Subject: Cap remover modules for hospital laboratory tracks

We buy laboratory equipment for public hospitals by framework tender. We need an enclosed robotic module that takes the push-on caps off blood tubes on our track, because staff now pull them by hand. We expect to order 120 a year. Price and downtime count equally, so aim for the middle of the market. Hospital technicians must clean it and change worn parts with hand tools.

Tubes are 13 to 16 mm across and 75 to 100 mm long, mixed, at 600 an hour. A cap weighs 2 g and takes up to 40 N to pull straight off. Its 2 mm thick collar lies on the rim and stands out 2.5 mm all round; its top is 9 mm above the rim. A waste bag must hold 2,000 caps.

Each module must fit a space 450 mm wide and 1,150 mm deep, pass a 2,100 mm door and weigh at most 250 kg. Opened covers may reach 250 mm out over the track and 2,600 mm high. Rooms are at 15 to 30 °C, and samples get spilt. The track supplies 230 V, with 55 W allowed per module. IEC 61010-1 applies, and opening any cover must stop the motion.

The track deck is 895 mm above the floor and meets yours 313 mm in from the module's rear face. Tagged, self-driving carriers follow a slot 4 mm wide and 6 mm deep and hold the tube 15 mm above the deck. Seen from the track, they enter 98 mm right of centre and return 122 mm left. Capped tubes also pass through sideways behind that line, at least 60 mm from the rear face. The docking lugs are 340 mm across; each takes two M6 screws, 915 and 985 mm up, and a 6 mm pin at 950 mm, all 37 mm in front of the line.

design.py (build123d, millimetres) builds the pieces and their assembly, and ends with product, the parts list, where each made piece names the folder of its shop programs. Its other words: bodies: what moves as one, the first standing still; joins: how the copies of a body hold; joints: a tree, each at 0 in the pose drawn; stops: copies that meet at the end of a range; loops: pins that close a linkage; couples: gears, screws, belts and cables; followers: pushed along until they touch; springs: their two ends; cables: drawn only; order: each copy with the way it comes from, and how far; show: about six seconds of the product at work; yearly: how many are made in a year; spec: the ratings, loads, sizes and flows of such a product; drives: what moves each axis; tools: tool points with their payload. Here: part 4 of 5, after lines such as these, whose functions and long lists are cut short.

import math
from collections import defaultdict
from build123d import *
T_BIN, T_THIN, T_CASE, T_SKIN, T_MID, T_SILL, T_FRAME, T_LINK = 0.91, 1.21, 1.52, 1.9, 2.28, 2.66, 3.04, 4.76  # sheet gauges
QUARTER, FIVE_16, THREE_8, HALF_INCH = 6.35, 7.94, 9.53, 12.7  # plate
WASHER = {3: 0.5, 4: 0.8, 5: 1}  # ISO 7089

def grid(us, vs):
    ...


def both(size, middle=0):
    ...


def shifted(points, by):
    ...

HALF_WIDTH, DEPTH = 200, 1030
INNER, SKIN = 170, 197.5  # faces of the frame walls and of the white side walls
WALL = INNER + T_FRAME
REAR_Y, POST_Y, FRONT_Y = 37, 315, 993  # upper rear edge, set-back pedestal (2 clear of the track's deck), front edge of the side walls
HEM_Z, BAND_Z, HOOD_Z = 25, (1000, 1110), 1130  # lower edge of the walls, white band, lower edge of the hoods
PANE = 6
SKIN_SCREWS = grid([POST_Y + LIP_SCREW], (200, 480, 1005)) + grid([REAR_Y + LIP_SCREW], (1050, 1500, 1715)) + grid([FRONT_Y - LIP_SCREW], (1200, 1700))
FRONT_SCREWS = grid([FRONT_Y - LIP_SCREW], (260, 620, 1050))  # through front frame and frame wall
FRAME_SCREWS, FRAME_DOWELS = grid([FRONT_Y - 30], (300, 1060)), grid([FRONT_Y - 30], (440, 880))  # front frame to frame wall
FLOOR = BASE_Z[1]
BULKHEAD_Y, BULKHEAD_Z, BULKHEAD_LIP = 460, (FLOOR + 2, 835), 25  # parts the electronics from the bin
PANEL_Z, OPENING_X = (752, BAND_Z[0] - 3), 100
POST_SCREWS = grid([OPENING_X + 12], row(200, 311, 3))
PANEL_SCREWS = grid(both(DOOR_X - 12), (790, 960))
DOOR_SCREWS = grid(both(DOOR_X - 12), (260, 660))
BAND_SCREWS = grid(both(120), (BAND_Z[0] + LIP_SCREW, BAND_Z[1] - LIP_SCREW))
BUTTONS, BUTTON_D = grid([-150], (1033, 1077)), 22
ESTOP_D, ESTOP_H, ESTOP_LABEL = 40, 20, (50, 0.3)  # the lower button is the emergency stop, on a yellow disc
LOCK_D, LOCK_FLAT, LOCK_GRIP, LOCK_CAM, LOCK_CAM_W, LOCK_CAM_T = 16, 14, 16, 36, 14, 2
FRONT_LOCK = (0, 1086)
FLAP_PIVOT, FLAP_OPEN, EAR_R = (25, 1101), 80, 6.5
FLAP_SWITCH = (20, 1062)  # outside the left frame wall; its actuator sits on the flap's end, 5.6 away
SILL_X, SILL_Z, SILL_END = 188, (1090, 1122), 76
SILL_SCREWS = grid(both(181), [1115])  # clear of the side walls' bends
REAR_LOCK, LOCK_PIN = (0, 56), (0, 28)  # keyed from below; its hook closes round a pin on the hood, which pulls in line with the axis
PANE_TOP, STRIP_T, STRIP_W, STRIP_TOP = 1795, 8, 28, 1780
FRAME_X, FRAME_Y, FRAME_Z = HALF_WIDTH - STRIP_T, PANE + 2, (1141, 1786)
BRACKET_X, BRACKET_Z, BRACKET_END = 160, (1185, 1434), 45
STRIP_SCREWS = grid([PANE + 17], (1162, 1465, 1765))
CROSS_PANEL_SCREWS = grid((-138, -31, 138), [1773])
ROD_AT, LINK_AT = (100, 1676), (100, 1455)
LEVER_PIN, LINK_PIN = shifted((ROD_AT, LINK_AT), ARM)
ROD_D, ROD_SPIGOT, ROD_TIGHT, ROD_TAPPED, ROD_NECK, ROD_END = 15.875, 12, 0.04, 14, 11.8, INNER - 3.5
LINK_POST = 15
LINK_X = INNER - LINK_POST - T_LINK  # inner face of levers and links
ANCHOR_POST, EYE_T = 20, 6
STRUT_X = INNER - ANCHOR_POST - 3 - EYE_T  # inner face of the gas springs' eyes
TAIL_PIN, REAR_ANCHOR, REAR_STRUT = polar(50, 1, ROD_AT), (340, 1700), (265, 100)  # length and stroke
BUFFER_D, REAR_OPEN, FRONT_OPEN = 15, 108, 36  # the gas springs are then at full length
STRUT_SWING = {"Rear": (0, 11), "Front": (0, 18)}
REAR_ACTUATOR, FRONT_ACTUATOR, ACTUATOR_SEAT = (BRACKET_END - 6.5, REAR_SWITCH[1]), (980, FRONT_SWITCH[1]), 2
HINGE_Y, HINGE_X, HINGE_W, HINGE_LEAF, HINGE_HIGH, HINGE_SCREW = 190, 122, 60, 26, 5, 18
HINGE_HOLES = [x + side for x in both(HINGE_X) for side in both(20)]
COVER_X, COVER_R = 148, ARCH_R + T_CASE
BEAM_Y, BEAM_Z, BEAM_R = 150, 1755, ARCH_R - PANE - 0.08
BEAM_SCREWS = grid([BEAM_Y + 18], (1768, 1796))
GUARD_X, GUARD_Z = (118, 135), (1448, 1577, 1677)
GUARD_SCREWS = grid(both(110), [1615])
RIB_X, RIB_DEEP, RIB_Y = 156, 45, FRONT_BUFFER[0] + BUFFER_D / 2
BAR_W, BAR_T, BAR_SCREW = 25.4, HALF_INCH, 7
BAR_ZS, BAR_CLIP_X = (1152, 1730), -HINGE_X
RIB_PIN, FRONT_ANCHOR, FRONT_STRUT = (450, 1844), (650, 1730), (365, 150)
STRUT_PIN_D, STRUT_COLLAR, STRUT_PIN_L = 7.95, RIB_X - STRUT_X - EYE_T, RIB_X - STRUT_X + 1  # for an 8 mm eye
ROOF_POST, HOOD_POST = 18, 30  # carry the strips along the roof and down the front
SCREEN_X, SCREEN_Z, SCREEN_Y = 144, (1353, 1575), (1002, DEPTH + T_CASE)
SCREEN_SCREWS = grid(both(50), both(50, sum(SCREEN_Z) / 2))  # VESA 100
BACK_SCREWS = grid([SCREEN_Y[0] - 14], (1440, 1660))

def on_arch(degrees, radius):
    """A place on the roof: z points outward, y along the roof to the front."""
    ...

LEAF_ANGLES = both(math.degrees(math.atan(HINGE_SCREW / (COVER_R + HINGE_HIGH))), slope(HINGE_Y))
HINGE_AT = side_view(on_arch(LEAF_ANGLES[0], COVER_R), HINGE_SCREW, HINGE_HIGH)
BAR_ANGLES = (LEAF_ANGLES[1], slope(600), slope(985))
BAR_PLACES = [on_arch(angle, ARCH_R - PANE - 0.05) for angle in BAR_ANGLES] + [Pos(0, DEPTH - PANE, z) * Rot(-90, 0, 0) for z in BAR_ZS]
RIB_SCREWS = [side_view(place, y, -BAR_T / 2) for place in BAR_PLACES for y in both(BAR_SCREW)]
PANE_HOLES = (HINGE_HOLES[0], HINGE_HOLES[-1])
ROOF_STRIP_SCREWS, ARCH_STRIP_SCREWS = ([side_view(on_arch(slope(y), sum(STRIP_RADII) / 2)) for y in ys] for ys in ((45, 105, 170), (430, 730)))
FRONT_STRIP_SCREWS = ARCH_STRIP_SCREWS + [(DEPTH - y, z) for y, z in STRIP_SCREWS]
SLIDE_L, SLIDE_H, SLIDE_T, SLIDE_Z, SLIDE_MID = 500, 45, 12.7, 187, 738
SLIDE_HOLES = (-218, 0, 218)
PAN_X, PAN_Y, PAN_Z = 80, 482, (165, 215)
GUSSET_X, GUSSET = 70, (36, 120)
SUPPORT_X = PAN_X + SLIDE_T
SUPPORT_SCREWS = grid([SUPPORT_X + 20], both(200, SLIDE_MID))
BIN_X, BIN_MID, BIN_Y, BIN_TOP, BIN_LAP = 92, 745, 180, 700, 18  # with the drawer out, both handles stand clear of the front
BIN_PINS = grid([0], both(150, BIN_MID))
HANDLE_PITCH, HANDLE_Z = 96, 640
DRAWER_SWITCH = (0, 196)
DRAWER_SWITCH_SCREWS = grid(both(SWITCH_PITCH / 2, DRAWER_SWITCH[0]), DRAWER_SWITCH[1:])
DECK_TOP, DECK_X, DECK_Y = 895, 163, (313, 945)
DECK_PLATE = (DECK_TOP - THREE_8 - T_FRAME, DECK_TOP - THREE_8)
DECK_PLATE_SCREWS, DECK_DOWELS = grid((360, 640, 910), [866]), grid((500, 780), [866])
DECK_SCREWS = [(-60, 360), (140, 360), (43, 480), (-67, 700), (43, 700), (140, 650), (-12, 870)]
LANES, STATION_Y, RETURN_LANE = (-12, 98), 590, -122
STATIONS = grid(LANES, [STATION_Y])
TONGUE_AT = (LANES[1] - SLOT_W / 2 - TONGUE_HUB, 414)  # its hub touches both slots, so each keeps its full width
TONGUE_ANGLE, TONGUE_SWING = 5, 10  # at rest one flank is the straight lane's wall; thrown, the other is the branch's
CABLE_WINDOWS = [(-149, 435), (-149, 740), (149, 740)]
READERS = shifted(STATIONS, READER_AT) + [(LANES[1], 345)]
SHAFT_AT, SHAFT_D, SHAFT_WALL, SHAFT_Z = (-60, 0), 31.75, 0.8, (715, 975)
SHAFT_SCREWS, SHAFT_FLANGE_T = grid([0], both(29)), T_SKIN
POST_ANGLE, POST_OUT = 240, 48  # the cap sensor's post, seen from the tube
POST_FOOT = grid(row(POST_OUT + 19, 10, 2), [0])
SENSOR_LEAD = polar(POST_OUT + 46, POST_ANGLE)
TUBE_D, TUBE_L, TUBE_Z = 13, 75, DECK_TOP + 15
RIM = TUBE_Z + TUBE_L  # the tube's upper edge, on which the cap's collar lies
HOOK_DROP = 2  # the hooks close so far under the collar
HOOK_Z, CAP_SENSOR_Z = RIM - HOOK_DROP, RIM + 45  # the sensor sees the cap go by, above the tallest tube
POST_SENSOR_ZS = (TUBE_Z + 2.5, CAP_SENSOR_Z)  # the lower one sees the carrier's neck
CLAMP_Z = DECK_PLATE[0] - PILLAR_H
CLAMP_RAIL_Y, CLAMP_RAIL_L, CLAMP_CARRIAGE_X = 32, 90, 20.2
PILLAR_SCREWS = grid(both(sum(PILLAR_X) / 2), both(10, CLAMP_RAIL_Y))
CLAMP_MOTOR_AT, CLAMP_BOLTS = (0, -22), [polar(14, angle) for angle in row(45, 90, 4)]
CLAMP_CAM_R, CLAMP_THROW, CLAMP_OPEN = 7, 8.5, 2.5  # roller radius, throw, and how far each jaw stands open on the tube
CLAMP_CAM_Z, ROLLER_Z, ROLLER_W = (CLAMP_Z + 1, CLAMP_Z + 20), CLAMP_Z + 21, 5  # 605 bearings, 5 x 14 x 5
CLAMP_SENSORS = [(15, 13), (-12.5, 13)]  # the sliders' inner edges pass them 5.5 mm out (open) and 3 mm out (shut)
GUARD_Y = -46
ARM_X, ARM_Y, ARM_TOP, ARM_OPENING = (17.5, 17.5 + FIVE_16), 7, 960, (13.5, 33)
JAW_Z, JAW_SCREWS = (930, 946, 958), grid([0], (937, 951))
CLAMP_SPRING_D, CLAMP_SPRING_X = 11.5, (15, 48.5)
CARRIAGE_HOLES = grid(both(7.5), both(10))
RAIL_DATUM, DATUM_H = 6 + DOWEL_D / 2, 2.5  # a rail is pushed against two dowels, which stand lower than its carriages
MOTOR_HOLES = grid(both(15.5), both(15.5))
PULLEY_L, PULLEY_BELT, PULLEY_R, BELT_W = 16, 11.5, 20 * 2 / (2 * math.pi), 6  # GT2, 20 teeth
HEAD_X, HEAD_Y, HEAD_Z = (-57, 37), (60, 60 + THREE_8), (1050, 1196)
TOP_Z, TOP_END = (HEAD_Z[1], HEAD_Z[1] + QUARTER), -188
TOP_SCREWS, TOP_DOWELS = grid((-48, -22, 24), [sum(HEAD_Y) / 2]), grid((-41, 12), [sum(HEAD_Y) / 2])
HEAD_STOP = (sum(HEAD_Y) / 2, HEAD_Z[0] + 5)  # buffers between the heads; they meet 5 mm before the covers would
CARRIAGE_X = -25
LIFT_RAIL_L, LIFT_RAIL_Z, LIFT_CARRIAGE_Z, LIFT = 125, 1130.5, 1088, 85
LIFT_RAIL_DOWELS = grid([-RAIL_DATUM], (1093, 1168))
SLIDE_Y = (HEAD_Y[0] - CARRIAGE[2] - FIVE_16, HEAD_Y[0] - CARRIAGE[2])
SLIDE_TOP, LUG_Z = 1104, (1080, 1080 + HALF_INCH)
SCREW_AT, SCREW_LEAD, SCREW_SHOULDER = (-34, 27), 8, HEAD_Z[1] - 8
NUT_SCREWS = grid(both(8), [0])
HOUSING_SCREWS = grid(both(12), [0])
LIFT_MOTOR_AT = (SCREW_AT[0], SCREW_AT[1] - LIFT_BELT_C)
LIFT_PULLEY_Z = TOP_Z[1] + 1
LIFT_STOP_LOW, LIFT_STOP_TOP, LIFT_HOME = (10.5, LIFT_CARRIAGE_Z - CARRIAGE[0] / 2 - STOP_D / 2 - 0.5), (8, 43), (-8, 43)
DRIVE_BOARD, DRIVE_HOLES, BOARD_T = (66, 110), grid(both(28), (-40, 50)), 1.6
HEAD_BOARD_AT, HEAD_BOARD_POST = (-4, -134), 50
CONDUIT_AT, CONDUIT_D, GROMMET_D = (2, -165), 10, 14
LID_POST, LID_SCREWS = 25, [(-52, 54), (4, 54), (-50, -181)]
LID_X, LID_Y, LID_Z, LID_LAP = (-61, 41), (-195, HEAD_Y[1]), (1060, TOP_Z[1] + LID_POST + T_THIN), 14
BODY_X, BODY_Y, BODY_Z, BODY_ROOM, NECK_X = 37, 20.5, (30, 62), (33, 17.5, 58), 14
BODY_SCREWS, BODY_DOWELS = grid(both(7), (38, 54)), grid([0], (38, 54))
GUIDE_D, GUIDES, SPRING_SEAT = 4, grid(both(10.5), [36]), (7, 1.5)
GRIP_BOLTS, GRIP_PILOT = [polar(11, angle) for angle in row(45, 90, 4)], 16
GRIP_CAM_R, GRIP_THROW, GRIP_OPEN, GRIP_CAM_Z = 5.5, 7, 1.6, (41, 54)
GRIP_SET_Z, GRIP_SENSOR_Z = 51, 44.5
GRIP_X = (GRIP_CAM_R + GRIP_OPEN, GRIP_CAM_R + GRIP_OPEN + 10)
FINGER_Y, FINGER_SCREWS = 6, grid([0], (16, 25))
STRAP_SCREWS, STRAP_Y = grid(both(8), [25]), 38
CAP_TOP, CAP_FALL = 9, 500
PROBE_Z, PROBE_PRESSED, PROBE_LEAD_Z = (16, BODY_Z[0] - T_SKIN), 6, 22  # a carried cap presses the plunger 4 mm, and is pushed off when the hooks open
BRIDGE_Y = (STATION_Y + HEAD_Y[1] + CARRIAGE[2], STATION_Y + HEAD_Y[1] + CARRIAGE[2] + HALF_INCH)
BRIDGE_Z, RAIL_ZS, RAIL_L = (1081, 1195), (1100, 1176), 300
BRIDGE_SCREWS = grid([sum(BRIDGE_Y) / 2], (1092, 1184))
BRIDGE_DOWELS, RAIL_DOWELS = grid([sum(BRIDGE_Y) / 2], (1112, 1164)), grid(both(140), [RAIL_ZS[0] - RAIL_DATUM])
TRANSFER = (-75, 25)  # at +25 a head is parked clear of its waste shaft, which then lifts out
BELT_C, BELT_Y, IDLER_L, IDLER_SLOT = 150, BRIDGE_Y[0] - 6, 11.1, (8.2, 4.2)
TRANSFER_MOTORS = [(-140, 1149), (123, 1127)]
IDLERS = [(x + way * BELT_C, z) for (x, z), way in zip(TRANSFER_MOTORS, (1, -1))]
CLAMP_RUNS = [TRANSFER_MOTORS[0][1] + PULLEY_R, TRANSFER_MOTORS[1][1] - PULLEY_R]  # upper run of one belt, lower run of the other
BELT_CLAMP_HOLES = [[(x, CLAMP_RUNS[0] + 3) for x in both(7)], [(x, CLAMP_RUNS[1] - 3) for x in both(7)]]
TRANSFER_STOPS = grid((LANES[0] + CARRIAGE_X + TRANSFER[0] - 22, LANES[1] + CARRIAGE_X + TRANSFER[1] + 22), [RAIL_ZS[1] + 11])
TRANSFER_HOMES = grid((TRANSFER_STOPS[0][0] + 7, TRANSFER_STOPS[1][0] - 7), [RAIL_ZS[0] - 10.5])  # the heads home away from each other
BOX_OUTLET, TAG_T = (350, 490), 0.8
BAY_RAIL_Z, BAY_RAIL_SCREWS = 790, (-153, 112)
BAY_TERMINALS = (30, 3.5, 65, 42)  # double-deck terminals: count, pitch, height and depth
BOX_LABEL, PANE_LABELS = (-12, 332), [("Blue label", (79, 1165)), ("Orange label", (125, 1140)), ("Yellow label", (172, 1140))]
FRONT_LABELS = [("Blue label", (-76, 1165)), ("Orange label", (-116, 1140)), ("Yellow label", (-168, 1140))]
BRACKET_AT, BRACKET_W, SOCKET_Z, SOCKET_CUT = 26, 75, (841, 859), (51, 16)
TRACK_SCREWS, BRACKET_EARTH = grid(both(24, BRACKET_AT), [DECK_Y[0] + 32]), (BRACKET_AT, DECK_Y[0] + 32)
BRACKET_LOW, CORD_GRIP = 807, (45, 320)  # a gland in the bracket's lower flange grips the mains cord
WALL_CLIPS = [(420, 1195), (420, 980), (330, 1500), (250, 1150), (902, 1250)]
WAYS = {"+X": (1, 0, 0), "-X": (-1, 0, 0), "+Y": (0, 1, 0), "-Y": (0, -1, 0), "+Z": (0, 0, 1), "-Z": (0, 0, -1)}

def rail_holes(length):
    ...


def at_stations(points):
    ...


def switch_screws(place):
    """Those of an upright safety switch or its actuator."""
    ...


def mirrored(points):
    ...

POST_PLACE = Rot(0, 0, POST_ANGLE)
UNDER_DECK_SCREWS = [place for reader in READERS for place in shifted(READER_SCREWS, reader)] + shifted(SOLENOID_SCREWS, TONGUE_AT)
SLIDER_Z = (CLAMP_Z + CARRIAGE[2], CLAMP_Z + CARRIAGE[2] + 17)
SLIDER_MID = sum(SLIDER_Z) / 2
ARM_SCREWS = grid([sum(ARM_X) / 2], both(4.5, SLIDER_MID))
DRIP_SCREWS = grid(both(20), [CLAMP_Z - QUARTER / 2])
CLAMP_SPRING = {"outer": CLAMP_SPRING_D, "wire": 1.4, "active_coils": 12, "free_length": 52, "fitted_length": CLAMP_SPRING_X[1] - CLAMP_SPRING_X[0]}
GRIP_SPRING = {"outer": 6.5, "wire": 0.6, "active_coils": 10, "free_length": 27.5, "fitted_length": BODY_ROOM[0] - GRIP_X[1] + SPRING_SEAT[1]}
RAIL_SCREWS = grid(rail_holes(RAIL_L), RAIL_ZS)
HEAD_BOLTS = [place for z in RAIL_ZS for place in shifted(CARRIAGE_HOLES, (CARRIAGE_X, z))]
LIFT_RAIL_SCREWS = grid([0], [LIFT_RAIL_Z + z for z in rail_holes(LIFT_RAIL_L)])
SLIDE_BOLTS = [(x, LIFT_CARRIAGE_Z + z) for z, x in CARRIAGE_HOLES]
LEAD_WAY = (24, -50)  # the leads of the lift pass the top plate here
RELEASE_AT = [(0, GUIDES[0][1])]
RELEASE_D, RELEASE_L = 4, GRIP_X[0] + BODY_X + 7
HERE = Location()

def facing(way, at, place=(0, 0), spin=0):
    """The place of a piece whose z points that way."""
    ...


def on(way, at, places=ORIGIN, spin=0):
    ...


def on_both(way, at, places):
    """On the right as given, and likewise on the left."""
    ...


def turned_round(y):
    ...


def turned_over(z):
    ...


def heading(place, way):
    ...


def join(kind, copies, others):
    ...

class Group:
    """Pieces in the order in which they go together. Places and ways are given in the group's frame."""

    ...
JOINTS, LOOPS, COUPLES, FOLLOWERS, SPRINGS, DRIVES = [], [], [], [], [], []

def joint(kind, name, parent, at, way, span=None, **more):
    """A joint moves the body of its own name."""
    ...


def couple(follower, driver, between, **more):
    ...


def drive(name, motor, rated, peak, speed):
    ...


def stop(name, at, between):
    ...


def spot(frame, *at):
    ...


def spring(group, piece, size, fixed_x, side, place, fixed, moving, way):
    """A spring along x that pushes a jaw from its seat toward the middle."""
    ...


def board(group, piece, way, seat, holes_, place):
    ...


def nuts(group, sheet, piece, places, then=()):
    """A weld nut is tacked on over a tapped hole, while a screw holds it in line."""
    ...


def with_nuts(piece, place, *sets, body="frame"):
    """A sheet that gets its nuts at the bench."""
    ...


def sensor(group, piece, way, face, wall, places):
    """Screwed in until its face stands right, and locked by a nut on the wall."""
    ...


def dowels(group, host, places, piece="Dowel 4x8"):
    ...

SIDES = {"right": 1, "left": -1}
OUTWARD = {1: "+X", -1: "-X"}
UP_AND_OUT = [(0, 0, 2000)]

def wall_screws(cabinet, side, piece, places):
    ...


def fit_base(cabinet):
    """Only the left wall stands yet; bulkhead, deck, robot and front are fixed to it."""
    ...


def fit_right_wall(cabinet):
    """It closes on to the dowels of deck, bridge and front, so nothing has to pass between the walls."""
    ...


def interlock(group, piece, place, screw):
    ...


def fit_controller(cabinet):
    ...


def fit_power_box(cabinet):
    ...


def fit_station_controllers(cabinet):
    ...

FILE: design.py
# ---------------------------------------------------------------- drawer
def fit_drawer(cabinet):
    drawer, rails, screws = Group("drawer", "drawer"), {}, grid([SLIDE_MID + y for y in SLIDE_HOLES], [SLIDE_Z])
    pan = drawer.put("Drawer pan")
    join("weld", drawer.put("Drawer gusset", [Pos(x, 0, 0) for x in (GUSSET_X, -GUSSET_X - T_FRAME)], "-Y", 40), pan)
    nuts(drawer, pan, "Clinch nut M3", on("+Y", PAN_Y + T_MID, DRAWER_SWITCH_SCREWS))
    interlock(drawer, "Coded actuator", facing("-Y", PAN_Y, DRAWER_SWITCH, 90), "Button screw M3x6")
    drawer.screw("Cap screw M5x8", on("+Z", PAN_Z[1], BIN_PINS))  # their heads locate the bin
    drawer.put("Nut M5", on("-Z", PAN_Z[1] - T_MID, BIN_PINS))
    for (hand, side), place in zip(SIDES.items(), on_both("-X", SUPPORT_X, [(SLIDE_MID, SLIDE_Z)])):
        rails[side] = drawer.unit([("Slide cabinet rail", place, "frame"), ("Slide middle rail", place, f"{hand} slide"), ("Slide drawer rail", place, None)], OUTWARD[side])
        joint("slide", f"{hand} slide", "frame", spot(place, 0, 0, SLIDE_T / 2), "+Y", (0, SLIDE_L / 2), holds_by=rails[side][:2],
              after={} if side > 0 else {"right slide": SLIDE_L / 2})
    drawer.screw("Button screw M4x8", on_both("-X", PAN_X - T_MID, screws))
    drawer.put("Slide support", way="+X", body="frame")
    drawer.put("Slide support", [turned_round(SLIDE_MID)], "-X", body="frame")
    drawer.screw("Button screw M4x6", on_both("+X", SUPPORT_X + T_FRAME, screws), "frame")
    drawer.take(with_nuts("Drawer front", HERE, ("Clinch nut M4", on("+Y", FRONT_Y + T_SKIN, DOOR_SCREWS), [(0, 0, -800)]), body="drawer"), "+Y", 30)
    drawer.screw("Button screw M4x8", on("-Y", FRONT_Y - T_MID, DOOR_SCREWS))
    cabinet.take(drawer, "+Y", 560)
    cabinet.screw("Button screw M5x12", on("+Z", FLOOR + T_FRAME, mirrored(SUPPORT_SCREWS)))

    container = Group("bin", "drawer", Pos(0, BIN_MID, 0))
    floor = container.put("Bin floor")
    walls = container.put("Bin wall", way="+Z", travel=40) + container.put("Bin wall", [turned_round(0)], "+Z", 500)
    join("weld", walls, floor)
    join("weld", walls[:1], walls[1:])
    for side, way, back in ((1, "+Y", "-Y"), (-1, "-Y", "+Y")):
        container.put("Bin handle", on(way, side * BIN_Y, [(0, HANDLE_Z)]))
        container.screw("Button screw M4x8", on(back, side * (BIN_Y - T_BIN), grid(both(HANDLE_PITCH / 2), [HANDLE_Z])))
    join("rests", container.put("Waste bag", travel=500) * 2, walls)
    cabinet.take(container, "+Z", 500)
    join("rests", floor, pan)
    joint("slide", "drawer", "right slide", (SUPPORT_X - SLIDE_T / 2, SLIDE_MID, SLIDE_Z), "+Y", (0, SLIDE_L / 2), holds_by=rails[1][1:],
          after={f"{hand} slide": SLIDE_L / 2 for hand in SIDES})


# ---------------------------------------------------------------- deck
def tube_clamp(n, frame):
    clamp, name, rail_z = Group(f"tube clamp {n}", frame=frame), f"tube clamp {n}", CLAMP_Z
    turn = math.degrees(math.asin(CLAMP_OPEN / CLAMP_THROW))
    jaws = {side: f"{hand} jaw {n}" for hand, side in SIDES.items()}
    clamp.put("Clamp base")
    face = Pos(*CLAMP_MOTOR_AT, CLAMP_Z - QUARTER)
    motor = clamp.unit([("Clamp motor", face, None), ("Clamp motor shaft", face * Rot(0, 0, turn), name)], "-Z")
    clamp.screw("Countersunk screw M3x12", on("+Z", CLAMP_Z, shifted(CLAMP_BOLTS, CLAMP_MOTOR_AT)))
    axis = Pos(*CLAMP_MOTOR_AT) * Rot(0, 0, turn)
    clamp.put("Clamp cam", [axis], body=name)
    clamp.screw("Set screw M4x10", [axis * facing("-Y", -13, (0, CLAMP_Z + 7))], name)
    joint("hinge", name, "frame", spot(frame, *CLAMP_MOTOR_AT, CLAMP_Z), "+Z", (-turn, 90 - turn))  # below 0 the rollers leave the sliders, and the springs press the tube
    drive(name, motor, 1.5, 1.7, 660)  # the springs ask 1 N m at most
    rollers = {}
    for hand, side in SIDES.items():
        seat = axis * Pos(0, -side * CLAMP_THROW, ROLLER_Z)
        rollers[side], _ = clamp.unit([("Roller outer ring", seat, f"{hand} roller {n}"), ("Roller inner ring", seat, name)], "+Z", 12)
        clamp.screw("Button screw M5x12", [seat * Pos(0, 0, ROLLER_W)], name)
        joint("hinge", f"{hand} roller {n}", name, spot(frame * seat, 0, 0, ROLLER_W / 2), "+Z")
    clamp.unit([("Clamp rail", Pos(0, CLAMP_RAIL_Y, rail_z), None)]
               + [("Clamp carriage", Pos(side * CLAMP_CARRIAGE_X, CLAMP_RAIL_Y, rail_z), jaw) for side, jaw in jaws.items()], "+Z")
    clamp.screw("Cap screw M4x12", on("-Z", CLAMP_Z - QUARTER, grid(rail_holes(CLAMP_RAIL_L), [CLAMP_RAIL_Y])))
    sensor(clamp, "Proximity switch", "-Z", SLIDER_Z[0] - 1, CLAMP_Z - QUARTER, CLAMP_SENSORS)
    for side, jaw in jaws.items():
        slider, = clamp.put("Clamp slider", [HERE if side > 0 else turned_over(SLIDER_MID)], "+Z", body=jaw)
        clamp.screw("Cap screw M3x20", on("+Z", SLIDER_Z[1], shifted(CARRIAGE_HOLES, (side * CLAMP_CARRIAGE_X, CLAMP_RAIL_Y))), jaw)
        spring(clamp, "Clamp spring", CLAMP_SPRING, CLAMP_SPRING_X[1], side, (CLAMP_RAIL_Y, SLIDER_MID), "frame", jaw, OUTWARD[side])
        clamp.put("Clamp pillar", [HERE if side > 0 else turned_round(CLAMP_RAIL_Y)], OUTWARD[side])
        joint("slide", jaw, "frame", spot(frame, side * CLAMP_CARRIAGE_X, CLAMP_RAIL_Y, rail_z + 5), OUTWARD[side], (0, CLAMP_THROW - CLAMP_OPEN))
        FOLLOWERS.append({"joint": jaw, "between": [slider, rollers[side]], "toward": -1})
    clamp.screw("Cap screw M3x12", on("-Z", CLAMP_Z - QUARTER, PILLAR_SCREWS))
    return clamp


def fit_holding_station(deck, n, frame):
    for hand, side in SIDES.items():
        arm = Group(f"{hand} jaw arm {n}", f"{hand} jaw {n}", frame * Rot(0, 0, 90 - 90 * side))
        jaw = Group(f"{hand} rubber jaw {n}", arm.body, arm.frame)
        insert = jaw.put("Jaw insert")
        join("overmould", jaw.put("Jaw", way="-X"), insert)
        arm.put("Jaw arm")
        arm.take(jaw, "-X", 20)
        arm.screw("Countersunk screw M3x12", on("+X", ARM_X[1], JAW_SCREWS))
        deck.take(arm, "+Z", 120)
        deck.screw("Cap screw M4x20", [frame * facing("-Y", -ARM_Y, (side * x, z)) for x, z in ARM_SCREWS], arm.body, [(0, -30, 0), (0, 0, -160)])
    deck.put("Drip guard", [frame], "-Y", 40)
    deck.screw("Button screw M3x6", [frame * place for place in on("-Y", GUARD_Y - T_THIN, DRIP_SCREWS)])
    shaft = Group(f"waste shaft {n}", frame=frame * Pos(*SHAFT_AT))
    tube = shaft.put("Waste shaft")
    join("weld", shaft.put("Shaft flange", travel=90), tube)
    deck.take(shaft, "+Z", 270)
    deck.screw("Knurled screw M3x16", [shaft.frame * place for place in on("+Z", DECK_TOP + SHAFT_FLANGE_T, SHAFT_SCREWS)])
    post = Group(f"cap sensor {n}", frame=frame * POST_PLACE)
    post.put("Sensor post")
    sensor(post, "Light sensor", "+X", POST_OUT - 10, POST_OUT + T_LINK, grid([0], POST_SENSOR_ZS))
    deck.take(post, "+Z", 30)
    deck.screw("Button screw M3x12", [post.frame * place for place in on("+Z", DECK_TOP + T_LINK, POST_FOOT)])


def fit_deck(cabinet):
    deck, (under, over) = Group("deck"), DECK_PLATE
    plate = deck.put("Deck plate")
    nuts(deck, plate, "Weld nut M5", on_both("-X", INNER - T_FRAME, DECK_PLATE_SCREWS))
    dowels(deck, plate, on_both("+X", WALL - 8, DECK_DOWELS))
    deck.put("Tag reader", on("+Z", under, READERS), "-Z")
    for n, station in enumerate(STATIONS, 1):
        deck.take(tube_clamp(n, Pos(*station)), "-Z", 30)
    deck.screw("Countersunk screw M3x10", on("+Z", over, at_stations(PILLAR_SCREWS)))
    face = Pos(*TONGUE_AT, under)
    solenoid = deck.unit([("Lane solenoid", face, None), ("Lane solenoid shaft", face, "lane switch")], "-Z")
    deck.screw("Countersunk screw M3x8", on("+Z", over, UNDER_DECK_SCREWS))
    top = deck.put("Deck")
    join("press", deck.put("Shaft seal", [Pos(*TONGUE_AT, over)]), top)
    deck.screw("Countersunk screw M3x16", on("+Z", DECK_TOP, DECK_SCREWS))
    deck.put("Deck grommet", on("+Z", DECK_TOP, at_stations([SENSOR_LEAD])))
    deck.put("Window trim", on("+Z", DECK_TOP, CABLE_WINDOWS, 90))
    join("press", deck.put("Switch tongue", [Pos(*TONGUE_AT) * Rot(0, 0, TONGUE_ANGLE)], body="lane switch"), solenoid[1:])
    joint("hinge", "lane switch", "frame", (*TONGUE_AT, under), "+Z", (0, TONGUE_SWING))
    drive("lane switch", solenoid, 0.02, 0.04, 200)
    for n, station in enumerate(STATIONS, 1):
        deck.put("Carrier", [Pos(*station)])
        fit_holding_station(deck, n, Pos(*station))
        deck.put("Sample tube", [Pos(*station, TUBE_Z)], travel=60)
    inlet = Group("track inlet")
    bracket = inlet.put("Track bracket")
    inlet.put("Cable gland", on("+Z", BRACKET_LOW + T_CASE, [CORD_GRIP]), travel=12, then=[(0, 60, 0)])
    inlet.put("Gland nut", on("-Z", BRACKET_LOW, [CORD_GRIP]), travel=10)
    join("snap", inlet.put("Track socket", on("-Y", DECK_Y[0] - 13, [(BRACKET_AT, sum(SOCKET_Z) / 2)]), travel=35), bracket)
    deck.take(inlet, "-Z", 30)
    deck.screw("Button screw M3x5", on("-Z", under - T_CASE, TRACK_SCREWS))
    deck.put("Earth tag", on("-Z", under - T_CASE, [BRACKET_EARTH], 90), travel=10)
    deck.screw("Bonding screw M4x5", on("-Z", under - T_CASE - TAG_T, [BRACKET_EARTH]))
    cabinet.take(deck, "+X", 400)
    wall_screws(cabinet, -1, "Bonding screw M5x10", DECK_PLATE_SCREWS)


# ---------------------------------------------------------------- robot
def pulley_motor(name, body, frame, pulley_z):
    """A stepper with its pulley set on the shaft's flat."""
    group = Group(name, name, frame)
    motor = group.unit([("Stepper", HERE, body), ("Stepper shaft", HERE, None)], "+Z")
    pulley, = group.put("Pulley", [Pos(0, 0, pulley_z)])
    group.screw("Set screw M3x5", on("-Y", -7, [(0, pulley_z + 3.5)]))
    joint("hinge", name, body, spot(frame, 0, 0, 0), tuple(heading(frame, "+Z")))
    return group, motor, pulley


def gripper(n, frame):
    lift, name = f"lift {n}", f"gripper {n}"
    group, turn = Group(name, lift, frame), math.degrees(math.asin(GRIP_OPEN / GRIP_THROW))
    dowels(group, group.put("Gripper body"), on("+Y", SLIDE_Y[0] - 4.5, BODY_DOWELS))
    axis, face = Rot(0, 0, turn), facing("-Z", BODY_Z[1], spin=180)
    motor = group.unit([("Gripper motor", face, None), ("Gripper motor shaft", axis * face, name)], "+Z")
    group.screw("Cap screw M3x8", on("-Z", BODY_ROOM[2], GRIP_BOLTS))
    cam_, = group.put("Gripper cam", [axis], "-Z", body=name)
    group.screw("Set screw M3x6", [axis * facing("-Y", -8.5, (0, GRIP_SET_Z))], name)
    for (hand, side), piece in zip(SIDES.items(), ("Pushed slider", "Plain slider")):
        finger = Group(f"{hand} finger {n}", f"{hand} finger {n}", frame * Rot(0, 0, 90 - 90 * side))
        slider = finger.put(piece)
        for guide in GUIDES:
            spring(finger, "Grip spring", GRIP_SPRING, BODY_ROOM[0], 1, guide, lift, finger.body, "+X")
        group.take(finger, "-Z", 30)
        joint("slide", finger.body, lift, spot(frame, side * sum(GRIP_X) / 2, *GUIDES[0]), OUTWARD[side], (0, GRIP_THROW - GRIP_OPEN))
        FOLLOWERS.append({"joint": finger.body, "between": [slider[0], cam_], "toward": -1})
    group.put("Guide shaft", on("-X", -BODY_X, GUIDES), travel=2 * BODY_X + 2)
    group.put("Release pin", on("-X", GRIP_X[0], RELEASE_AT), travel=RELEASE_L + 8, body=f"right finger {n}")
    group.put("Release button", on("-X", GRIP_X[0] - RELEASE_L, RELEASE_AT), travel=10, body=f"right finger {n}")
    sensor(group, "Proximity switch", "-Y", -GRIP_CAM_R - GRIP_THROW - 1, -BODY_Y, [(0, GRIP_SENSOR_Z)])
    strap = Group(f"sensor strap {n}", lift, frame)
    strap.put("Sensor strap")
    strap.unit([("Cap probe", HERE, None), ("Probe plunger", HERE, f"cap probe {n}")], "-Z")
    strap.put("Sensor nut", on("+Z", BODY_Z[0]))
    sensor(strap, "Light sensor", "+Y", STRAP_Y - 20, STRAP_Y, [(0, -1)])
    group.take(strap, "-Z", 40)
    group.screw("Button screw M3x6", on("-Z", BODY_Z[0] - T_SKIN, STRAP_SCREWS))
    group.put("Cap", [Pos(0, 0, HOOK_DROP)], "-Z", body=f"cap {n}")
    for hand, side in SIDES.items():
        place = Rot(0, 0, 90 - 90 * side)
        group.put("Finger", [place], OUTWARD[side], body=f"{hand} finger {n}")
        group.screw("Cap screw M2x10", [place * head for head in on("+X", GRIP_X[1] + T_CASE, FINGER_SCREWS)], f"{hand} finger {n}")
    joint("hinge", name, lift, spot(frame, 0, 0, BODY_Z[1]), "+Z", (-turn, 90 - turn))  # below 0 the cam leaves the sliders, and the springs keep the hooks shut
    drive(name, motor, 0.35, 0.47, 450)
    return group


def lift_drive(n, frame):
    head, lift, spindle = f"transfer {n}", f"lift {n}", f"lead screw {n}"
    top, shoulder = Group(f"lift drive {n}", head, frame), Pos(*SCREW_AT, SCREW_SHOULDER)
    top.put("Top plate")
    bearings = Group(f"lead screw bearings {n}", head, frame)
    bearings.put("Bearing housing", [Pos(*SCREW_AT)])
    for z in (0, 5):
        bearings.unit([("Bearing outer ring", shoulder * Pos(0, 0, z), None), ("Bearing inner ring", shoulder * Pos(0, 0, z), spindle)], "+Z", 12)
    top.take(bearings, "-Z", 10)
    top.screw("Cap screw M3x12", on("+Z", TOP_Z[1], shifted(HOUSING_SCREWS, SCREW_AT)))
    screw, nut = top.unit([("Lead screw", shoulder, spindle), ("Lead nut", Pos(*SCREW_AT, LUG_Z[1]), lift)], "-Z", 45)
    top.put("Pulley spacer", [shoulder * Pos(0, 0, 10)], body=spindle)
    hub = Pos(*SCREW_AT, LIFT_PULLEY_Z)
    pulley, = top.put("Pulley", [hub], body=spindle)
    top.put("Lock nut M5", [hub * Pos(0, 0, PULLEY_L)], travel=8, body=spindle)
    top.screw("Set screw M3x5", [hub * facing("-Y", -7.5, (0, 3.5))], spindle)
    group, motor, driver = pulley_motor(f"lift motor {n}", head, frame * Pos(*LIFT_MOTOR_AT, TOP_Z[0]) * Rot(0, 0, 90), LIFT_PULLEY_Z - TOP_Z[0])  # its socket faces the free side
    top.take(group, "-Z", 30)
    top.screw("Cap screw M3x10", on("+Z", TOP_Z[1], shifted(MOTOR_HOLES, LIFT_MOTOR_AT)))
    belt = top.lay("Lift belt", Pos(*LIFT_MOTOR_AT, LIFT_PULLEY_Z + PULLEY_BELT) * Rot(0, 0, 90))
    upper, = top.put("End buffer", on("-Z", TOP_Z[0], [LIFT_STOP_TOP]), travel=10)
    sensor(top, "Proximity switch", "+Z", TOP_Z[0] - 6, TOP_Z[1], [LIFT_HOME])
    top.put("Plate grommet", on("+Z", TOP_Z[1], [CONDUIT_AT, LEAD_WAY]), travel=12)
    top.put(f"Standoff {HEAD_BOARD_POST}", on("-Z", TOP_Z[0], shifted(DRIVE_HOLES, HEAD_BOARD_AT)), travel=10)
    board(top, "Drive board", "-Z", TOP_Z[0] - HEAD_BOARD_POST, DRIVE_HOLES, HEAD_BOARD_AT)
    top.put(f"Standoff {LID_POST}", on("+Z", TOP_Z[1], LID_SCREWS), travel=10)
    joint("hinge", spindle, head, spot(shoulder * frame, 0, 0, 0), "+Z")
    couple(spindle, lift, [screw, nut], ratio=-360 / SCREW_LEAD, unit=True)
    couple(group.name, spindle, [driver, pulley], belt=belt)
    drive(lift, motor, 80, 140, 150)  # 80 N take 0.17 N m, which the motor gives up to 90 mm/s; it runs faster once the cap is off
    return top, upper


def fit_head(robot, n, frame, clamp_run):
    name, lift, k = f"transfer {n}", f"lift {n}", n - 1
    head = Group(f"head {n}", name, frame)
    dowels(head, head.put("Head plate"), on("-Y", HEAD_Y[0] + 8 - DATUM_H, LIFT_RAIL_DOWELS) + on("+Z", HEAD_Z[1] - 4.5, TOP_DOWELS))
    head.put("End buffer", [facing("+X", HEAD_X[1], HEAD_STOP) if n == 1 else facing("-X", HEAD_X[0], HEAD_STOP)], travel=10)
    head.unit([("Lift rail", facing("-Y", HEAD_Y[0], (0, LIFT_RAIL_Z), 90), None), ("Lift carriage", facing("-Y", HEAD_Y[0], (0, LIFT_CARRIAGE_Z), 90), lift)], "-Y")
    head.screw("Cap screw M4x10", on("+Y", HEAD_Y[0] + 5, LIFT_RAIL_SCREWS))
    head.put("End buffer", on("-Y", HEAD_Y[0], [LIFT_STOP_LOW]), travel=10)
    clamp, = head.put("Belt clamp", [Pos(CARRIAGE_X, HEAD_Y[1], clamp_run) * Rot(0, 180 * k, 0)], "+Y")
    head.screw("Cap screw M3x10", on("-Y", HEAD_Y[1] - 5, shifted(BELT_CLAMP_HOLES[k], (CARRIAGE_X, 0))))
    robot.take(head, "-Y", 30)
    bench = Group(name, name, frame)
    bench.screw("Cap screw M3x8", on("-Y", HEAD_Y[1] - 5, HEAD_BOLTS))
    slide, = bench.put("Lift slide", way="-Y", body=lift)
    bench.screw("Cap screw M3x8", on("-Y", SLIDE_Y[1] - 5, SLIDE_BOLTS), lift)
    joint("slide", lift, name, spot(frame, 0, HEAD_Y[0] - 5, LIFT_CARRIAGE_Z), "+Z", (0, LIFT))
    top, upper = lift_drive(n, frame)
    bench.take(top, "+Z", 130)
    bench.screw("Cap screw M4x16", on("+Z", TOP_Z[1], TOP_SCREWS))
    bench.screw("Cap screw M3x16", on("-Z", LUG_Z[0], shifted(NUT_SCREWS, SCREW_AT)), lift)
    bench.take(gripper(n, frame * Pos(0, 0, HOOK_Z)), "-Y", 30)
    bench.screw("Cap screw M4x14", on("+Y", SLIDE_Y[1], shifted(BODY_SCREWS, (0, HOOK_Z))), lift)
    hood = Group(f"head cover {n}", name, frame)
    cover = hood.put("Head cover")
    join("weld", hood.put("Cover side", [Pos(LID_X[0] + T_THIN, 0, 0), Pos(LID_X[1] - 2 * T_THIN, 0, 0)], "+Y", 270), cover)
    hood.put("Cover grommet", on("+Z", LID_Z[1], [CONDUIT_AT]), travel=6)
    bench.take(hood, "+Z", 180)
    bench.screw("Button screw M3x6", on("+Z", LID_Z[1], LID_SCREWS))
    robot.steps += bench.steps
    return clamp


def fit_robot(cabinet):
    robot, (front, back) = Group("robot"), BRIDGE_Y
    bridge = robot.put("Bridge")
    dowels(robot, bridge, on("-Y", front + 8 - DATUM_H, RAIL_DOWELS))
    robot.put("End buffer", on("-Y", front, TRANSFER_STOPS), travel=10)
    sensor(robot, "Proximity switch", "+Y", front - 2, back, TRANSFER_HOMES)
    stages = []
    for n, (at, idler_at) in enumerate(zip(TRANSFER_MOTORS, IDLERS), 1):
        name, idler = f"transfer {n}", f"idler {n}"
        after = {"lift 1": LIFT, "lift 2": LIFT, f"transfer {3 - n}": TRANSFER[2 - n]}  # the heads share the rails: each has its full range when the other stands at its own end
        joint("slide", name, "frame", (LANES[n - 1] + CARRIAGE_X, front - 5, RAIL_ZS[0]), "+X", TRANSFER, after=after)
        group, motor, pulley = pulley_motor(f"transfer motor {n}", "frame", facing("-Y", back, at), back - BELT_Y - PULLEY_BELT)
        robot.take(group, "+Y", 30)
        robot.screw("Cap screw M3x12", on("-Y", back - 8.2, shifted(MOTOR_HOLES, at)))
        place = facing("-Y", front, idler_at)
        _, wheel = robot.unit([("Idler sleeve", place, None), ("Idler wheel", place, idler)], "-Y")
        robot.screw("Button screw M3x30", [place * Pos(0, 0, IDLER_L)])
        robot.put("Washer M3", on("+Y", back, [idler_at]))
        robot.put("Lock nut M3", on("+Y", back + WASHER[3], [idler_at]))
        belt = robot.lay("Transfer belt", facing("-Y", BELT_Y, min(at, idler_at)))
        joint("hinge", idler, "frame", spot(place, 0, 0, 6), "-Y")
        couple(idler, group.name, [wheel, pulley], belt=belt)
        drive(name, motor, 26, 40, 250)
        stages.append((group.name, name, pulley, belt))
    for z in RAIL_ZS:
        robot.unit([("Transfer rail", facing("-Y", front, (0, z)), None)]
                   + [("Transfer carriage", facing("-Y", front, (x + CARRIAGE_X, z)), f"transfer {n}") for n, x in enumerate(LANES, 1)], "-Y")
    robot.screw("Cap screw M4x20", on("+Y", back, RAIL_SCREWS))
    for n, (station, run, (rotor, name, pulley, belt)) in enumerate(zip(STATIONS, CLAMP_RUNS, stages), 1):
        clamp = fit_head(robot, n, Pos(*station), run)
        couple(rotor, name, [pulley, clamp], belt=belt, ratio=(-1) ** n * math.degrees(1 / PULLEY_R))
    for n, station in enumerate(STATIONS, 1):  # the cap hangs on the hooks and then falls freely down the shaft
        let_go = {"lift 1": LIFT, f"lift {n}": LIFT, "transfer 1": SHAFT_AT[0], f"transfer {n}": SHAFT_AT[0], f"gripper {n}": 75}
        joint("slide", f"cap {n}", f"lift {n}", (*station, RIM), "-Z", (0, CAP_FALL), comes_out=True, after=let_go)
        joint("slide", f"cap probe {n}", f"lift {n}", (*station, HOOK_Z + PROBE_Z[0]), "-Z", (-2, PROBE_PRESSED), holds_by="load",
              after=let_go | {f"cap {n}": CAP_FALL})  # the cap presses it against its own spring
    cabinet.take(robot, "+Z", 900)
    dowels(cabinet, bridge, on_both("+X", INNER - 8, BRIDGE_DOWELS), "Dowel")
    wall_screws(cabinet, -1, "Button screw M5x12", BRIDGE_SCREWS)
    cabinet.put("Cable clip", on("+X", -INNER, WALL_CLIPS))
    cabinet.put("Button screw M3x6", on("+X", 3 - INNER, WALL_CLIPS))


# ---------------------------------------------------------------- front, side walls and roof
def lock_barrel(group, name, way, place, spin, t):
    unit = group.unit([("Lock barrel", place, None), ("Lock plug", place * Rot(0, 0, spin), name)], way, 20)
    group.put("Lock nut", [place * facing("-Z", -t)], travel=25, then=[(0, 0, -20), (0, -40, 0)] if way == "+Y" else ())
    joint("hinge", name, "frame", spot(place, 0, 0, 0), way, (0, 90), holds_by=unit)

def fit_front(cabinet):
    front, band, behind = Group("front"), Group("front band"), FRONT_Y - T_MID
    frame = front.put("Front frame")
    nuts(front, frame, "Clinch nut M4", on_both("-X", INNER - T_MID, FRAME_SCREWS))
    front.put("Frame grommet", on("+Y", FRONT_Y, BUTTONS), travel=8)
    for piece, place, screws in (("Front post", HERE, POST_SCREWS), ("Front post", turned_over((HEM_Z + PANEL_Z[1]) / 2), mirrored(POST_SCREWS)[::2]),
                                 ("Front panel", HERE, PANEL_SCREWS)):
        front.take(with_nuts(piece, place, ("Clinch nut M4", on("+Y", FRONT_Y + T_SKIN, screws), UP_AND_OUT)), "+Y", 30)
    sheet = band.put("Front band")
    for k, way in enumerate((1, -1)):
        nuts(band, sheet, "Clinch nut M4", on("+Y", FRONT_Y + T_SKIN, BAND_SCREWS[k::2]), [(0, 0, 40 * way), (0, -40, 0)])
    join("glue", band.put("Stop label", on("+Y", DEPTH, BUTTONS[:1])), sheet)
    band.put("Emergency stop", on("+Y", DEPTH + ESTOP_LABEL[1], BUTTONS[:1]), travel=35)
    band.put("Push button", on("+Y", DEPTH, BUTTONS[1:]), travel=35)
    band.put("Button nut", on("-Y", DEPTH - T_SKIN, BUTTONS), travel=32)
    lock = facing("+Y", DEPTH, FRONT_LOCK)
    lock_barrel(band, "front lock", "+Y", lock, -90, T_SKIN)
    band.put("Lock cam", [lock * Rot(0, 0, -90)], "-Y", 1.9, "front lock", [(0, 0, -35), (0, -40, 0)])
    band.put("Button screw M4x6", [lock * facing("-Z", -LOCK_GRIP - LOCK_CAM_T)], body="front lock")
    front.take(band, "+Y", 30)
    front.screw("Button screw M4x8", on("-Y", behind, mirrored(POST_SCREWS) + PANEL_SCREWS + BAND_SCREWS))
    cabinet.take(front, "+Y", 90)
    dowels(cabinet, frame, on_both("+X", WALL - 8, FRAME_DOWELS))
    wall_screws(cabinet, -1, "Bonding screw M4x8", FRAME_SCREWS)


def gas_springs(group, kind, size, anchor, pin, tube_on_wall):
    """One on each side, between a pivot on the frame wall and a pin on the group that it lifts."""
    (length, stroke), way = size, Vector(0, pin[0] - anchor[0], pin[1] - anchor[1])
    parts = [f"{kind} gas spring {part}" for part in (("tube", "rod") if tube_on_wall else ("rod", "tube"))]
    for hand, side in SIDES.items():
        name, x = f"{hand} {kind.lower()} strut", side * (STRUT_X + EYE_T / 2)
        ends = [Plane((x - EYE_T / 2, *end), x_dir=way if tube_on_wall else -way, z_dir=(1, 0, 0)).location for end in (anchor, pin)]
        copies = group.unit(list(zip(parts, ends, (name, name + " stroke"))), OUTWARD[-side])
        joint("hinge", name, "frame", (x, *anchor), "+X" if tube_on_wall else "-X", STRUT_SWING[kind])
        joint("slide", name + " stroke", name, (x, *pin), tuple(way.normalized()), (length - stroke - way.length, length - way.length))
        LOOPS.append({"between": [name + " stroke", group.body], "at": [x, *pin], "axis": [1, 0, 0]})
    return copies


def anchor_struts(cabinet, anchor):
    down, out = GUARD_Z[0] - 20 - anchor[1], (0, -700, 0)  # under the guard plate and through the rear opening
    for side, place in zip((1, -1), on_both("-X", INNER - ANCHOR_POST, [anchor])):
        cabinet.put("Spacer 3", [place], "-Z", 100, then=[(-side * 60, 0, down + 100), out])
    cabinet.screw("Shoulder screw 6x10", on_both("-X", INNER - ANCHOR_POST - 10, [anchor]), then=[(0, 0, down), out])


def side_wall(piece, side):
    lips = on(OUTWARD[side], side * (WALL + T_SKIN), SKIN_SCREWS + FRONT_SCREWS) + on("+Y", REAR_Y + T_SKIN, [(side * x, z) for x, z in SILL_SCREWS[1:]])
    return with_nuts(piece, HERE, ("Clinch nut M4", lips, UP_AND_OUT))


def side_strips(group, piece, face, post, screws):
    """One on each side, screwed to posts."""
    inner, outer = face + post, face + post + STRIP_T
    group.put(f"Standoff {post}", on_both("+X", face, screws), travel=10)
    strips = group.put(piece, [Pos(inner, 0, 0)], "+X") + group.put(piece, [Pos(-outer, 0, 0)], "-X")
    group.put("Washer M3", on_both("+X", outer, screws))
    group.screw("Button screw M3x12", on_both("+X", outer + WASHER[3], screws))
    return strips


def fit_roof(cabinet):
    cabinet.put("Anchor post", on_both("-X", INNER, [REAR_ANCHOR, FRONT_ANCHOR]), travel=10)
    cabinet.screw("Button screw M5x12", on_both("+X", WALL, [REAR_ANCHOR, FRONT_ANCHOR]))
    cabinet.put("Link post", on_both("-X", INNER, [LINK_AT]), travel=10)
    cabinet.screw("Button screw M5x8", on_both("+X", WALL, [LINK_AT]))
    shaft = Group("hood levers", "rear hood levers")
    rod = shaft.put("Cross rod", on("+X", 0, [ROD_AT]))
    for side, x in ((1, LINK_X), (-1, -LINK_X - T_LINK)):
        join("press", shaft.put("Hood lever", [Pos(x, *ROD_AT)], OUTWARD[side]), rod)
    shaft.put("Spacer 3", on_both("-X", LINK_X, [TAIL_PIN]))
    strut = gas_springs(shaft, "Rear", REAR_STRUT, REAR_ANCHOR, TAIL_PIN, True)
    shaft.screw("Shoulder screw 6x10", on_both("-X", LINK_X - 10, [TAIL_PIN]))
    shaft.put("Nut M5", on_both("+X", LINK_X + T_LINK, [TAIL_PIN]))
    joint("hinge", shaft.body, "frame", (0, *ROD_AT), "-X", (0, REAR_OPEN), after={"rear lock": 90}, holds_by=strut)
    cabinet.take(shaft, "-Y", 400)
    cabinet.put("Spacer 3", on_both("-X", INNER, [ROD_AT]), "-Y", 80)
    cabinet.screw("Shoulder screw 6x10", on_both("+X", ROD_END + 10, [ROD_AT]), shaft.body)
    anchor_struts(cabinet, REAR_ANCHOR)
    under = [on_arch(LEAF_ANGLES[0], BEAM_R - T_FRAME) * facing("-Z", 0, (x, 0)) for x in HINGE_HOLES]
    cabinet.take(with_nuts("Roof beam", HERE, ("Weld nut M5", on_both("-X", INNER - T_FRAME, BEAM_SCREWS)),
                           ("Weld nut M4", under + on("+Y", BEAM_Y + T_FRAME, GUARD_SCREWS))), "+Z", 280)
    cabinet.screw("Button screw M5x10", on_both("+X", WALL, BEAM_SCREWS))
    cabinet.put("Guard plate", way="-Z", travel=60, then=[(0, -200, 0)])
    cabinet.screw("Button screw M4x8", on("-Y", BEAM_Y - T_CASE, GUARD_SCREWS))
    for hand, side in SIDES.items():
        cabinet.take(side_wall(f"{hand.title()} wall", side), OUTWARD[side], 30)
    for places, out in ((SKIN_SCREWS[:-2], -400), (SKIN_SCREWS[-2:], 100)):
        cabinet.put("Bonding screw M4x8", on_both("-X", INNER, places), travel=10, then=[(0, out, 0)])
    cabinet.screw("Button screw M4x10", on_both("-X", INNER - T_MID, FRONT_SCREWS))
    side_strips(cabinet, "Roof strip", WALL, ROOF_POST, ROOF_STRIP_SCREWS)


# ---------------------------------------------------------------- hoods
def fit_front_hood(cabinet):
    hood, inside = Group("front hood", "front hood"), SCREEN_Y[0] - T_CASE
    hood.put("Hood bar", BAR_PLACES, "+X")
    ribs = hood.put("Hood rib", [Pos(RIB_X, 0, 0)], "+X") + hood.put("Hood rib", [Pos(-RIB_X - T_LINK, 0, 0)], "-X")
    hood.screw("Button screw M4x12", on_both("+X", RIB_X + T_LINK, RIB_SCREWS))
    clips = [place * facing("-Z", -BAR_T, (BAR_CLIP_X, 0)) for place in BAR_PLACES[:3]]
    hood.put("Cable clip", clips, travel=10)
    hood.screw("Button screw M3x8", [clip * Pos(0, 0, 3) for clip in clips])
    interlock(hood, "Coded actuator", facing("-X", -RIB_X - T_LINK, FRONT_ACTUATOR), "Button screw M3x6")
    hood.put("Screen back", way="-Y", travel=40)
    hood.screw("Button screw M4x6", on_both("-X", RIB_X - T_CASE, BACK_SCREWS))
    hood.put("Touchscreen", way="+Y")
    hood.screw("Button screw M4x8", on("-Y", inside, SCREEN_SCREWS))
    hood.put("Hood catch", way="-Y")
    hood.screw("Button screw M4x10", on("-Y", DEPTH - PANE - BAR_T - T_FRAME, grid(HINGE_HOLES[1:3], BAR_ZS[:1])))
    hood.put("Strut pin", on_both("-X", RIB_X, [RIB_PIN]))
    hood.screw("Button screw M5x12", on_both("+X", RIB_X + T_LINK, [RIB_PIN]))
    strips = side_strips(hood, "Front strip", RIB_X + T_LINK, HOOD_POST, FRONT_STRIP_SCREWS)
    pane = hood.put("Front pane", way="+Y")
    join("glue", strips + hood.put("Front cover", way="+Y"), pane)
    for piece, place in FRONT_LABELS:
        join("glue", hood.put(piece, on("+Y", DEPTH, [place], 180)), pane)
    hood.put("Washer M4", on("+Y", DEPTH, grid(PANE_HOLES, BAR_ZS[:1])))
    hood.screw("Button screw M4x16", on("+Y", DEPTH + WASHER[4], grid(PANE_HOLES, BAR_ZS[:1])) + on("+Y", DEPTH + T_CASE, grid(PANE_HOLES, BAR_ZS[1:])))
    top = hood.put("Top pane")
    join("glue", hood.put("Top cover"), top)
    hood.screw("Button screw M4x16", [on_arch(angle, COVER_R) * Pos(x, 0, 0) for angle in BAR_ANGLES[1:] for x in PANE_HOLES])
    strut = gas_springs(hood, "Front", FRONT_STRUT, FRONT_ANCHOR, RIB_PIN, False)
    hood.put("Washer M5", on_both("-X", RIB_X - STRUT_PIN_L, [RIB_PIN]))
    hood.screw("Button screw M5x8", on_both("-X", RIB_X - STRUT_PIN_L - WASHER[5], [RIB_PIN]))
    cabinet.take(hood, "+Z", 40, [(0, 200, 200)])
    roof = cabinet.put("Roof pane")
    join("glue", cabinet.put("Roof cover"), roof)
    seats_ = [on_arch(angle, COVER_R + HINGE_HIGH) for angle in LEAF_ANGLES]
    for x in both(HINGE_X):
        cabinet.unit([("Hinge roof leaf", seats_[0] * Pos(x, HINGE_SCREW, 0), None), ("Hinge hood leaf", seats_[1] * Pos(x, -HINGE_SCREW, 0), hood.body)], "+Z")
    for seat, body in zip(seats_, ("frame", hood.body)):
        cabinet.screw("Countersunk screw M4x20", [seat * Pos(x, 0, 0) for x in HINGE_HOLES], body)
    anchor_struts(cabinet, FRONT_ANCHOR)
    joint("hinge", hood.body, "frame", (0, *HINGE_AT), "+X", (0, FRONT_OPEN), after={"front lock": 90}, holds_by=strut)
    stop(hood.body, 0, [ribs[0], "Front buffer-1"])


def fit_rear_hood(cabinet):
    levers, hood = "rear hood levers", Group("rear hood", "rear hood")
    for (hand, side), x in zip(SIDES.items(), (LINK_X, -LINK_X - T_LINK)):
        cabinet.put("Hood link", [Pos(x, *LINK_AT)], OUTWARD[-side], 10, f"{hand} link")
        joint("hinge", f"{hand} link", "frame", (x + T_LINK / 2, *LINK_AT), "-X", (0, REAR_OPEN))
        LOOPS.append({"between": [f"{hand} link", hood.body], "at": [x + T_LINK / 2, *LINK_PIN], "axis": [1, 0, 0]})
    cabinet.put("Spacer 5", on_both("-X", INNER - LINK_POST - 5, [LINK_AT]), travel=10)
    cabinet.screw("Shoulder screw 6x10", on_both("-X", INNER - LINK_POST - 10, [LINK_AT]), then=[(0, -200, 0)])

    sill = Group("sill")
    sill.put("Rear sill")
    lock = facing("-Z", SILL_Z[1] - T_SILL, REAR_LOCK)
    lock_barrel(sill, "rear lock", "-Z", lock, 90, T_SILL)
    sill.put("Hook cam", [lock * Rot(0, 0, 90)], "+Z", body="rear lock")
    sill.screw("Button screw M4x6", [lock * facing("-Z", -LOCK_GRIP - LOCK_CAM_T)], "rear lock")
    cabinet.take(sill, "-Y", 80)
    cabinet.screw("Black screw M4x8", on("-Y", REAR_Y - T_SILL, SILL_SCREWS))

    frame = hood.put("Hood frame")
    nuts(hood, frame, "Weld nut M5", on_both("+X", BRACKET_X + T_FRAME, [LEVER_PIN, LINK_PIN]), [(0, 40, 0)])
    nuts(hood, frame, "Weld nut M5", on("+Z", FRAME_Z[0] + T_FRAME, [LOCK_PIN]))
    interlock(hood, "Coded actuator", facing("-X", -BRACKET_X - T_FRAME, REAR_ACTUATOR), "Button screw M3x5")
    hood.put("Cross panel", way="+Y")
    hood.screw("Button screw M3x5", on("+Y", FRAME_Y + T_FRAME + T_CASE, CROSS_PANEL_SCREWS))
    glass = Group("rear glass", hood.body)
    pane = glass.put("Rear pane")
    join("glue", glass.put("Edge strip", [Pos(FRAME_X, 0, 0), Pos(-HALF_WIDTH, 0, 0)], "+Y") + glass.put("Bottom strip", way="+Y"), pane)
    for piece, place in PANE_LABELS:
        join("glue", glass.put(piece, on("-Y", 0, [place])), pane)
    hood.take(glass, "-Y", 40)
    hood.put("Washer M3", on_both("+X", HALF_WIDTH, STRIP_SCREWS))
    hood.screw("Button screw M3x12", on_both("+X", HALF_WIDTH + WASHER[3], STRIP_SCREWS))
    cabinet.take(hood, "-Y", 100)
    recess = [(0, 90, 0), (0, 0, -500)]  # from below, where the track will run
    cabinet.put("Spacer 5", on_both("-X", BRACKET_X, [LEVER_PIN, LINK_PIN]), "+Z", 14, hood.body, [(0, 80, 0), (0, 0, -60)] + recess)
    cabinet.screw("Shoulder screw 6x10", on_both("-X", BRACKET_X - 10, [LEVER_PIN, LINK_PIN]), hood.body, recess)
    cabinet.put("Shoulder screw 6x8", on("-Z", FRAME_Z[0] - 8, [LOCK_PIN]), travel=150, body=hood.body)
    joint("hinge", hood.body, levers, (0, *LEVER_PIN), "+X", (0, REAR_OPEN))
    stop(levers, 0, [frame[0], "Rear buffer-1"])


def fit_track_flap(cabinet):
    interlock(cabinet, "Safety switch", facing("-X", -WALL, FLAP_SWITCH), "Button screw M3x10")
    cabinet.put("Spacer 22", on_both("+X", WALL, [FLAP_PIVOT]), travel=10)
    flap = with_nuts("Track flap", HERE, ("Clinch nut M3", on("-X", -SKIN, switch_screws(FLAP_SWITCH))), body="track flap")
    interlock(flap, "Coded actuator", facing("+X", T_SKIN - SKIN, FLAP_SWITCH), "Button screw M3x6")
    cabinet.take(flap, "-Y", 40)
    cabinet.screw("Pivot screw M5x35", on_both("+X", SKIN + 0.5, [FLAP_PIVOT]))
    cabinet.put("Nut M5", on_both("-X", INNER, [FLAP_PIVOT]), travel=12)
    joint("hinge", "track flap", "frame", (0, *FLAP_PIVOT), "-X", (0, FLAP_OPEN), holds_by="hand")


CABINET = Group("cabinet")
for fit in (fit_base, fit_controller, fit_drawer, fit_deck, fit_robot, fit_front, fit_right_wall, fit_roof, fit_power_box,
            fit_station_controllers, fit_front_hood, fit_rear_hood, fit_track_flap):
    fit(CABINET)


# ================================================================ cables
# Rails
#   230 V, 6 A: track socket, grey cord (gripped at both ends), first breaker, mains switch, power supply.
#   Earth: a lead from the socket's earth pin bonds its bracket and the deck plate. The cord's earth core ends on its own stud; from
#     three more studs, one lead each goes to the base plate, the supply and the box's cover. Serrated screws bond the painted sheets.
#   24 V, 10 A: power supply, second breaker, field terminals, upper panel terminals, right grey sleeve, bay terminals.
#     Logic, 1.5 A: the five boards, screen (0.5 A), network switch, safety relay, readers and sensors.
#     Drives, 7.5 A with everything on at once (four steppers 1 A each, two grippers 0.44 A, two clamps 1.2 A, lane solenoid 0.17 A):
#       through the contactor.
#   Stop circuit: both channels of the safety relay run through the switches of both hoods, drawer and flap and the break contacts of the
#     emergency stop, which cuts the drives whatever the controllers do. The relay holds the contactor's coil and watches its mirror
#     contact (four cores in the black lead and the box's loom); the upper button resets it.
# Drivers and inputs, once a station
#   Station board (slim chassis): transfer stepper set to 1.5 A and its encoder, tube clamp motor 1.2 A, transfer home switch, two clamp
#     switches and cap sensor. Its 28 cores reach a row of 60 bay terminals: the lower board's by its panel terminals and the left
#     grey sleeve, the upper board's by the yellow sleeve and the two yellow cables.
#   Head board (under the cover; fed by the black conduit): lift stepper set to 1.5 A and its encoder, gripper stepper 0.67 A, lift home
#     switch, cam switch, cap probe and height sensor.
# Control board: lane solenoid (only its return; its plus comes from the drives' bay terminals), three tag readers, two carrier sensors, screen, buttons, and the bus to the four drive boards.
#   No axis has a brake or fan.
CABLES = []
GREY_PVC, BLACK_PVC, BLUE_PVC, YELLOW_PVC = "#a9aaa6 plastic", "black rubber", "#1c5a8c plastic", "#d8c32a plastic"
RED_PVC, EARTH_PVC = "#b02a22 plastic", "#8fb52a plastic"
BAY_TOP, BAY_FACE = BAY_RAIL_Z + BAY_TERMINALS[2] / 2, BULKHEAD_Y - 7.5 - BAY_TERMINALS[3]


def cable(d, finish, points, body="frame", by=(0, 0, 0)):
    """Points are (x, y, z), then a way where the cable must run straight, then the body where it changes."""
    places, through = [Vector(p[:3]) + Vector(by) for p in points], []
    for k, (place, (_, _, _, *words)) in enumerate(zip(places, points)):
        legs = [(b - a).normalized() for a, b in zip(places[max(k - 1, 0):k + 1], places[max(k, 1):k + 2])]
        way = next((Vector(WAYS[word]) for word in words if word in WAYS), sum(legs, Vector()).normalized())
        body = next((word for word in words if word not in WAYS), body)
        through.append([body, [round(c, 2) for c in place], [round(c, 3) for c in way]])
    CABLES.append({"d": d, "finish": finish, "through": through})


def to_bay(x, z, end):
    """Over the bulkhead and down into a terminal."""
    return [(x, BULKHEAD_Y + 12, z, "-Y"), (end, BULKHEAD_Y - 26, BAY_TOP, "-Z")]


def fan_out(start, way, sockets, names, board_at, top, body="frame", by=(0, 0, 0)):
    """The cores of a loom part at its end, and each group goes down into its plug on a board."""
    for x, y in shifted([sockets[name] for name in names], board_at):
        cable(2.5, BLACK_PVC, [(*start, way), (x, y, top + 17), (x, y, top + 6, "-Z")], body, by)
